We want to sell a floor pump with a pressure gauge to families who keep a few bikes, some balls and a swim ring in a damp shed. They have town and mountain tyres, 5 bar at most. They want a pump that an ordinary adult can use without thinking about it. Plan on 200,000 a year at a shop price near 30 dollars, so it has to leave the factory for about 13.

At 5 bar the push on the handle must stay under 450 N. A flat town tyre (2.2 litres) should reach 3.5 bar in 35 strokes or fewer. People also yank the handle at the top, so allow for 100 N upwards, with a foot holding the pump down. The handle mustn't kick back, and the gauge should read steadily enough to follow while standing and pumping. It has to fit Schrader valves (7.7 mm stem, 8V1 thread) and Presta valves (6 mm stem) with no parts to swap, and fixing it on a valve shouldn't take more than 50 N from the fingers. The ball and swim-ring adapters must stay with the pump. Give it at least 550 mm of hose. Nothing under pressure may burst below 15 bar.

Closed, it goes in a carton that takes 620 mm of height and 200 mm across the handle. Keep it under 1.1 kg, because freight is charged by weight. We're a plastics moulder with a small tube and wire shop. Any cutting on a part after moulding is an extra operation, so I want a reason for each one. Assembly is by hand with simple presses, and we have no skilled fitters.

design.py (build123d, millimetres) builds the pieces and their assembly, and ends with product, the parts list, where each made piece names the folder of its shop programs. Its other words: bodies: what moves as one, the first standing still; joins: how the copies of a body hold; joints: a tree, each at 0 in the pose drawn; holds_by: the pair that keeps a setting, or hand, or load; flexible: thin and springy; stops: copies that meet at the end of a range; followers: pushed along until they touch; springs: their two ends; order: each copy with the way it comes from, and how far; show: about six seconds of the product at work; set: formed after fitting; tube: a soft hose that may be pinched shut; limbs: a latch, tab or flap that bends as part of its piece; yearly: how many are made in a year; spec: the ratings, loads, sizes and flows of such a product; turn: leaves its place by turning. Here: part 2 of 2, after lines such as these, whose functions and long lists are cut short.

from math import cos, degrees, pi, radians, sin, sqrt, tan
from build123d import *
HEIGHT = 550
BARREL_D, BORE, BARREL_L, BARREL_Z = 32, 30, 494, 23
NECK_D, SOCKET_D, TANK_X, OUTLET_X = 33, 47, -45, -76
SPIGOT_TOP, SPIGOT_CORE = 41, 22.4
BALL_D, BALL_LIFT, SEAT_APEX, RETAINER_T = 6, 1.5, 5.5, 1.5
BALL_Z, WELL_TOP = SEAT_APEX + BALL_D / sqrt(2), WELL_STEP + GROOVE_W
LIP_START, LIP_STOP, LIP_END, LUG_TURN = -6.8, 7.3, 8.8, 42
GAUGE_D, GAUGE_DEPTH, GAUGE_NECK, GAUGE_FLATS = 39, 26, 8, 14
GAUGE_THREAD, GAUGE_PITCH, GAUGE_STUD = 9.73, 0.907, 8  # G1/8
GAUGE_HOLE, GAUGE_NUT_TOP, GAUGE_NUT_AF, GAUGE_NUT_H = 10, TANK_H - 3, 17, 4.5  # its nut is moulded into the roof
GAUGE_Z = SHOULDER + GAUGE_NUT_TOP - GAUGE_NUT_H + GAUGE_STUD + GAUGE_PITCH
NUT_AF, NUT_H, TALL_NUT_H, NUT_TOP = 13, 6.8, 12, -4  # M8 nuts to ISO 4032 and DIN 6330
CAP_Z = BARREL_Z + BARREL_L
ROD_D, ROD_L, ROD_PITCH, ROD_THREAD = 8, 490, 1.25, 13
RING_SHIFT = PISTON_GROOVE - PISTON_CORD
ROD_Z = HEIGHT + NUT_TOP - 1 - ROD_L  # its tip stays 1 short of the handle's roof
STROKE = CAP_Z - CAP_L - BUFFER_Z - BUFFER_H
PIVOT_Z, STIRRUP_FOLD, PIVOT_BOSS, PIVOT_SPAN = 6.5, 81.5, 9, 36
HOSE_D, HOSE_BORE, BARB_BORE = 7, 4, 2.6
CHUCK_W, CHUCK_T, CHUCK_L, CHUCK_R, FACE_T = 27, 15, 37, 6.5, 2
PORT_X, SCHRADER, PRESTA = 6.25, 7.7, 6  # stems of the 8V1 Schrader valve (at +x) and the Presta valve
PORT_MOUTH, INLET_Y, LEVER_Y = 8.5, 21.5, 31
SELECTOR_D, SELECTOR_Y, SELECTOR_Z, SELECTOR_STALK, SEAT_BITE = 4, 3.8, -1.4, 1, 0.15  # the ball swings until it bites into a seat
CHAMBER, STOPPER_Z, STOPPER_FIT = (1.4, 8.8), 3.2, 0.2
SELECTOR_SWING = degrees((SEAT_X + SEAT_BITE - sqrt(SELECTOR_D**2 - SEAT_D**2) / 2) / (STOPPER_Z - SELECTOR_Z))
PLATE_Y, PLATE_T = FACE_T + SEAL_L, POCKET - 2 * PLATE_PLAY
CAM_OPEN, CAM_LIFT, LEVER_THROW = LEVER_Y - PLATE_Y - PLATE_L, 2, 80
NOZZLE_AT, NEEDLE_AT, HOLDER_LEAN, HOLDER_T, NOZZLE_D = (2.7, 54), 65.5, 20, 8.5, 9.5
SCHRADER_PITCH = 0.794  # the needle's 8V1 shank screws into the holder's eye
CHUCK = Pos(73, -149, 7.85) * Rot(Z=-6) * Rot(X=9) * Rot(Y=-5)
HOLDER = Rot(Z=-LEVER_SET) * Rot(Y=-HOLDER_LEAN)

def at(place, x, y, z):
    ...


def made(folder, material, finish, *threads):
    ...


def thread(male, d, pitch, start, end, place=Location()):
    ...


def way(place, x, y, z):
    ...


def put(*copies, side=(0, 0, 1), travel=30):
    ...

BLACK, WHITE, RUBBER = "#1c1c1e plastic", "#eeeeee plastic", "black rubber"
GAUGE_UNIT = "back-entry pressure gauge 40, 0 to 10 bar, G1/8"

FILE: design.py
BELOW, REAR, IN_BARREL = (0, 0, -1), way(CHUCK, 0, 1, 0), (0, 0, SPIGOT_TOP - 2)
product = {
    "name": "Floor pump with reservoir and gauge",
    "yearly": 200000,
    "pieces": {
        "Base": made("base", "PA6-GF30", BLACK),
        "Duct plug": made("duct_plug", "PA6-GF30", BLACK),
        "Ball retainer": made("ball_retainer", "PP", BLACK),
        "Reservoir": made("reservoir", "PA6-GF30", BLACK),
        "Gauge seal": made("gauge_seal", "rubber NBR", RUBBER),
        "Gauge housing": made("gauge_housing", "ABS", BLACK),

        "Window": made("window", "acrylic", "clear"),
        "Foot ring": made("foot_ring", "acetal (POM)", "#d0d2d4 plastic"),
        "Barrel": {**made("barrel", "mild steel S235", "#1c1e21 paint"), "set": True},
        "Guide cap": made("guide_cap", "acetal (POM)", WHITE),
        "Rod": made("rod", "steel C45", "zinc steel", thread(True, ROD_D, ROD_PITCH, 0, ROD_THREAD), thread(True, ROD_D, ROD_PITCH, ROD_L, ROD_L - ROD_THREAD)),
        "Piston": made("piston", "acetal (POM)", WHITE),
        "Buffer": made("buffer", "rubber NBR", RUBBER),
        "Handle": made("handle", "PP", WHITE),
        "End plug": made("end_plug", "PP", "#3c3838 plastic"),
        "Stirrup": {**made("stirrup", "spring steel", "zinc steel"), "flexible": True},
        "Hose nut": made("hose_nut", "PP", BLACK),
        "Chuck body": made("chuck_body", "PA6-GF30", "#d2321a plastic"),
        "Port seal": made("port_seal", "rubber NBR", RUBBER),
        "Presta seal": made("presta_seal", "rubber NBR", RUBBER),
        "Pressure plate": made("pressure_plate", "PA6-GF30", "#e6e2de plastic"),
        "Selector ball": made("selector_ball", "rubber NBR", RUBBER),
        "Lever": made("lever", "acetal (POM)", "#e6e2de plastic"),
        "Adapter holder": made("adapter_holder", "acetal (POM)", "#e6e2de plastic", thread(False, SCHRADER, SCHRADER_PITCH, HOLDER_T / 2, -HOLDER_T / 2, Pos(0, NEEDLE_AT))),
        "Nozzle": made("nozzle", "PP", "#e6e2de plastic"),
        "Gauge stem": {"bought": GAUGE_UNIT, "material": "brass", "finish": "brass", "grams": 23, "threads": [thread(True, GAUGE_THREAD, GAUGE_PITCH, 0, -GAUGE_STUD)]},
        "Gauge case": {"bought": GAUGE_UNIT, "material": "mild steel S235", "finish": "black paint", "grams": 47},
        "Gauge dial": {"bought": GAUGE_UNIT, "material": "aluminium", "finish": "white paint", "grams": 1.5},
        "Gauge pointer": {"bought": GAUGE_UNIT, "material": "aluminium", "finish": "black paint", "grams": 0.15},
        "Hose": {"bought": "braided air hose 4 x 7, NBR, 20 bar", "material": "rubber NBR", "finish": RUBBER, "grams": 25, "flexible": True, "tube": HOSE_D},
        "Check ball": {"bought": "NBR valve ball 6", "material": "rubber NBR", "finish": RUBBER, "grams": 0.15},
        "Seat plug": {"bought": "NBR ball 2.5", "material": "rubber NBR", "finish": RUBBER, "grams": 0.01},
        "Ball needle": {"bought": "ball inflating needle 2 mm, Schrader shank", "material": "brass", "finish": "nickel", "grams": 3, "threads": [thread(True, SCHRADER, SCHRADER_PITCH, 0, -HOLDER_T)]},
        "Reservoir O-ring": {"bought": "ORING 31x2"},
        "Barrel O-ring": {"bought": "ORING 26x2"},
        "Piston O-ring": {"bought": "ORING 24.5x3"},
        "Lock screw": {"bought": "TAPPING 2.2x9.5"},
        "Gauge nut": {"bought": "G1/8 lock nut, 17 x 4.5", "material": "brass", "finish": "brass", "grams": 6.5, "threads": [thread(False, GAUGE_THREAD, GAUGE_PITCH, 0, GAUGE_NUT_H)]},
        "Handle nut": {"bought": "DIN 6330 M8 tall nut", "material": "steel C45", "finish": "zinc steel", "grams": 9, "threads": [thread(False, ROD_D, ROD_PITCH, 0, TALL_NUT_H)]},
        "Nut": {"bought": "ISO4032 M8"},
        "Rivet": {"bought": "semi-tubular rivet 3 x 17, brass-plated steel", "material": "cold-heading steel C10C", "finish": "brass", "grams": 0.9, "set": True},
    },
    "bodies": {
        "frame": ["Base-1"],
        "plunger": ["Rod-1", "Piston-1", "Nut-1", "Buffer-1", "Buffer-2", "Handle nut-1", "Handle-1", "End plug-1", "End plug-2"],
        "piston ring": ["Piston O-ring-1"],
        "check ball": ["Check ball-1"],
        "pointer": ["Gauge pointer-1"],
        "stirrup": ["Stirrup-1"],
        "shell": ["Chuck body-1", "Rivet-1", "Port seal-1", "Presta seal-1"],
        "lever": ["Lever-1", "Adapter holder-1", "Nozzle-1", "Ball needle-1"],
    },
    "joins": [
        *[[copy, "Base-1", "weld"] for copy in ("Duct plug-1", "Duct plug-2")],
        *[[copy, "Handle-1", "weld"] for copy in ("End plug-1", "End plug-2")],
        ["Ball retainer-1", "Base-1", "rests"],
        ["Reservoir-1", "Gauge nut-1", "overmould"],
        ["Gauge housing-1", "Reservoir-1", "snap"],
        ["Window-1", "Gauge housing-1", "glue"],
        ["Barrel-1", "Base-1", "crimp"],
        ["Foot ring-1", "Barrel-1", "press"],
        ["Guide cap-1", "Barrel-1", "snap"],
        *[[copy, "Rod-1", "press"] for copy in ("Buffer-1", "Buffer-2")],
        ["Handle-1", "Handle nut-1", "overmould"],
        ["Piston-1", "Nut-1", "overmould"],
        *[["Rod-1", copy, "glue"] for copy in ("Handle nut-1", "Nut-1")],  # thread locker in the M8 threads
        *[["Hose-1", copy, "press"] for copy in ("Base-1", "Pressure plate-1", "Hose nut-1", "Hose nut-2")],
        ["Hose nut-1", "Base-1", "snap"],
        ["Hose nut-2", "Pressure plate-1", "snap"],
        *[[copy, "Pressure plate-1", "press"] for copy in ("Selector ball-1", "Seat plug-1")],  # the chuck's body backs both
        ["Rivet-1", "Chuck body-1", "stake"],
        ["Adapter holder-1", "Lever-1", "snap"],
        ["Nozzle-1", "Adapter holder-1", "snap"],  # in and out of its clip by hand
    ],
    "joints": [
        {"name": "stroke", "type": "turn-slide", "on": "frame", "moves": "plunger", "at": [0, 0, CAP_Z], "axis": [0, 0, 1], "range": {"slide": [0, STROKE], "turn": [-180, 180]}, "holds_by": "hand"},
        {"name": "intake", "type": "slide", "on": "plunger", "moves": "piston ring", "at": [0, 0, ROD_Z], "axis": [0, 0, -1], "range": [0, RING_SHIFT], "holds_by": "load"},
        {"name": "check", "type": "slide", "on": "frame", "moves": "check ball", "at": [TANK_X, 0, BALL_Z], "axis": [0, 0, 1], "range": [0, BALL_LIFT], "holds_by": "load"},
        {"name": "pointer", "type": "hinge", "on": "frame", "moves": "pointer", "at": [TANK_X, 0, GAUGE_Z + GAUGE_NECK + GAUGE_DEPTH], "axis": [0, 0, -1], "range": [0, 270], "holds_by": "load"},
        # the floor stops the open stirrup; with the pump lifted it can be turned further down
        {"name": "fold", "type": "hinge", "on": "frame", "moves": "stirrup", "at": [0, 0, PIVOT_Z], "axis": [0, -1, 0], "range": [0, STIRRUP_FOLD], "holds_by": ["Stirrup-1", "Base-1"]},
        # the plate stays with the hose, and the cam draws the chuck's body back over it
        {"name": "squeeze", "type": "slide", "on": "frame", "moves": "shell", "at": at(CHUCK, 0, PLATE_Y, 0), "axis": REAR, "range": [0, CAM_LIFT + 0.4]},
        # past its high corner the cam rests on a flat, against which the squeezed seals press the plate
        {"name": "lock", "type": "hinge", "on": "shell", "moves": "lever", "at": at(CHUCK, 0, LEVER_Y, 0), "axis": way(CHUCK, 0, 0, 1), "range": [0, LEVER_THROW], "holds_by": ["Lever-1", "Pressure plate-1"]},
    ],
    "limbs": [{"name": "select", "of": "Selector ball-1", "box": [[-SELECTOR_D, 0, SELECTOR_Z - SELECTOR_D], [SELECTOR_D, 2 * SELECTOR_Y, STOPPER_Z - 0.2]],
               "at": at(CHUCK, 0, PLATE_Y + SELECTOR_Y, STOPPER_Z), "axis": way(CHUCK, 0, -1, 0), "range": [-SELECTOR_SWING, SELECTOR_SWING]}],
    "stops": [
        {"joint": "stroke.slide", "at": 0, "between": ["Buffer-2", "Guide cap-1"]},
        {"joint": "stroke.slide", "at": STROKE, "between": ["Buffer-1", "Guide cap-1"]},
        {"joint": "intake", "at": 0, "between": ["Piston O-ring-1", "Piston-1"]},
        {"joint": "intake", "at": RING_SHIFT, "between": ["Piston O-ring-1", "Piston-1"]},
        {"joint": "check", "at": 0, "between": ["Check ball-1", "Base-1"]},
        {"joint": "check", "at": BALL_LIFT, "between": ["Check ball-1", "Ball retainer-1"]},
        {"joint": "fold", "at": STIRRUP_FOLD, "between": ["Stirrup-1", "Barrel-1"]},
        {"joint": "lock", "at": 0, "between": ["Lever-1", "Chuck body-1"]},
        {"joint": "lock", "at": LEVER_THROW, "between": ["Lever-1", "Chuck body-1"]},
    ],
    "followers": [{"joint": "squeeze", "between": ["Lever-1", "Pressure plate-1"], "toward": -1}],
    "springs": [{"copy": copy, "from": ["shell", at(CHUCK, x, FACE_T, 0)], "to": ["frame", at(CHUCK, x, PLATE_Y, 0)]} for copy, x in (("Port seal-1", PORT_X), ("Presta seal-1", -PORT_X))],

    "order": [
        {"put": ["Base-1"]},
        put("Duct plug-1", side=(1, 0, 0)),
        put("Duct plug-2", side=(-1, 0, 0)),
        put("Barrel O-ring-1"),
        put("Barrel-1"),
        put("Foot ring-1", travel=BARREL_L),
        {"group": "chuck", "steps": [
            {"put": ["Chuck body-1"]},
            put("Port seal-1", "Presta seal-1", side=REAR, travel=45),
            {"group": "plate", "steps": [
                {"put": ["Pressure plate-1"]},
                put("Selector ball-1", side=way(CHUCK, 0, 0, 1)),
                put("Seat plug-1", side=way(CHUCK, -1, 0, 0))]},
            put("@plate", side=REAR, travel=40),
            put("Lever-1", side=REAR),
            put("Rivet-1", side=way(CHUCK, 0, 0, 1)),
            put("Adapter holder-1", side=way(CHUCK * HOLDER, 0, 1, 0)),
            put("Nozzle-1", side=way(CHUCK * HOLDER, 1, 0, 0)),
            put("Ball needle-1", side=way(CHUCK * HOLDER, 0, 0, 1))]},
        {"group": "hose", "steps": [
            {"put": ["Hose-1"]},
            put("Hose nut-1", side=BELOW),
            put("Hose nut-2", side=way(CHUCK, -1, 0, 0))]},
        put("Check ball-1"),
        put("Reservoir O-ring-1"),
        put("Ball retainer-1"),
        {"group": "reservoir", "steps": [
            {"put": ["Gauge nut-1"]},
            put("Reservoir-1", side=BELOW),
            put("Gauge seal-1"),
            put("Gauge stem-1", "Gauge case-1", "Gauge dial-1", "Gauge pointer-1")]},
        {**put("@reservoir"), "turn": {"at": [TANK_X, 0, 0], "axis": [0, 0, 1], "angle": LUG_TURN}},
        put("Lock screw-1", side=(0, 1, 0)),
        {"group": "housing", "steps": [{"put": ["Gauge housing-1"]}, put("Window-1")]},
        put("@housing", travel=60),
        {"group": "plunger", "steps": [
            {"put": ["Nut-1"]},
            put("Piston-1", side=BELOW),
            put("Piston O-ring-1", side=BELOW),
            put("Rod-1"),
            put("Buffer-1", travel=ROD_L)]},
        put("@plunger", travel=ROD_L),
        put("Guide cap-1", travel=70),
        put("Buffer-2"),
        {"group": "handle", "steps": [
            {"put": ["Handle nut-1"]},
            put("Handle-1", travel=50),
            put("End plug-1", side=(1, 0, 0)),
            put("End plug-2", side=(-1, 0, 0))]},
        put("@handle", travel=50),
        put("@hose", travel=20),  # each nut is slid back while the hose goes on its barbs, and then pushed home
        put("@chuck", side=way(CHUCK, -1, 0, 0)),
        put("Stirrup-1", side=(1, 0, 0)),  # its legs are sprung apart
    ],
    # It stands by itself on a level floor, and tips at about 5 degrees; in use the foot on the stirrup holds it.
    "spec": {
        "size": [None, None, HEIGHT],
        "grams": 940,
        "loads": [{"joint": "stroke.slide", "newtons": 450}, {"joint": "lock", "newtons": 50}, *[{"in": copy, "bar": 6} for copy in ("Barrel-1", "Reservoir-1", "Hose-1", "Pressure plate-1")]],
        "work": [{"drive": "lock", "by": "finger", "out": "squeeze", "travel": CAM_LIFT, "newtons": 200}],
        "flows": [
            {"of": "air", "bar": 6, "in": IN_BARREL, "out": at(CHUCK, PORT_X, FACE_T + 2, 0), "bore": 2,
             "open": {"check": BALL_LIFT, "select": -SELECTOR_SWING}, "shut": {"check": 0, "select": -SELECTOR_SWING}},
            {"of": "air", "bar": 6, "in": IN_BARREL, "out": at(CHUCK, -PORT_X, FACE_T + 2, 0), "bore": 2,
             "open": {"check": BALL_LIFT, "select": SELECTOR_SWING}, "shut": {"check": BALL_LIFT, "select": -SELECTOR_SWING}}],
    },
    "show": [
        {"move": {"lock": LEVER_THROW}, "seconds": 0.8},
        *[move for reading in (70, 140) for move in (
            {"move": {"intake": RING_SHIFT, "check": 0}, "seconds": 0.1},
            {"move": {"stroke.slide": STROKE}, "seconds": 1},
            {"move": {"intake": 0, "check": BALL_LIFT, "select": -SELECTOR_SWING}, "seconds": 0.1},
            {"move": {"stroke.slide": 0, "pointer": reading}, "seconds": 1})],
        {"move": {"lock": 0, "pointer": 0, "check": 0, "select": 0, "fold": STIRRUP_FOLD}, "seconds": 1},
    ],
}
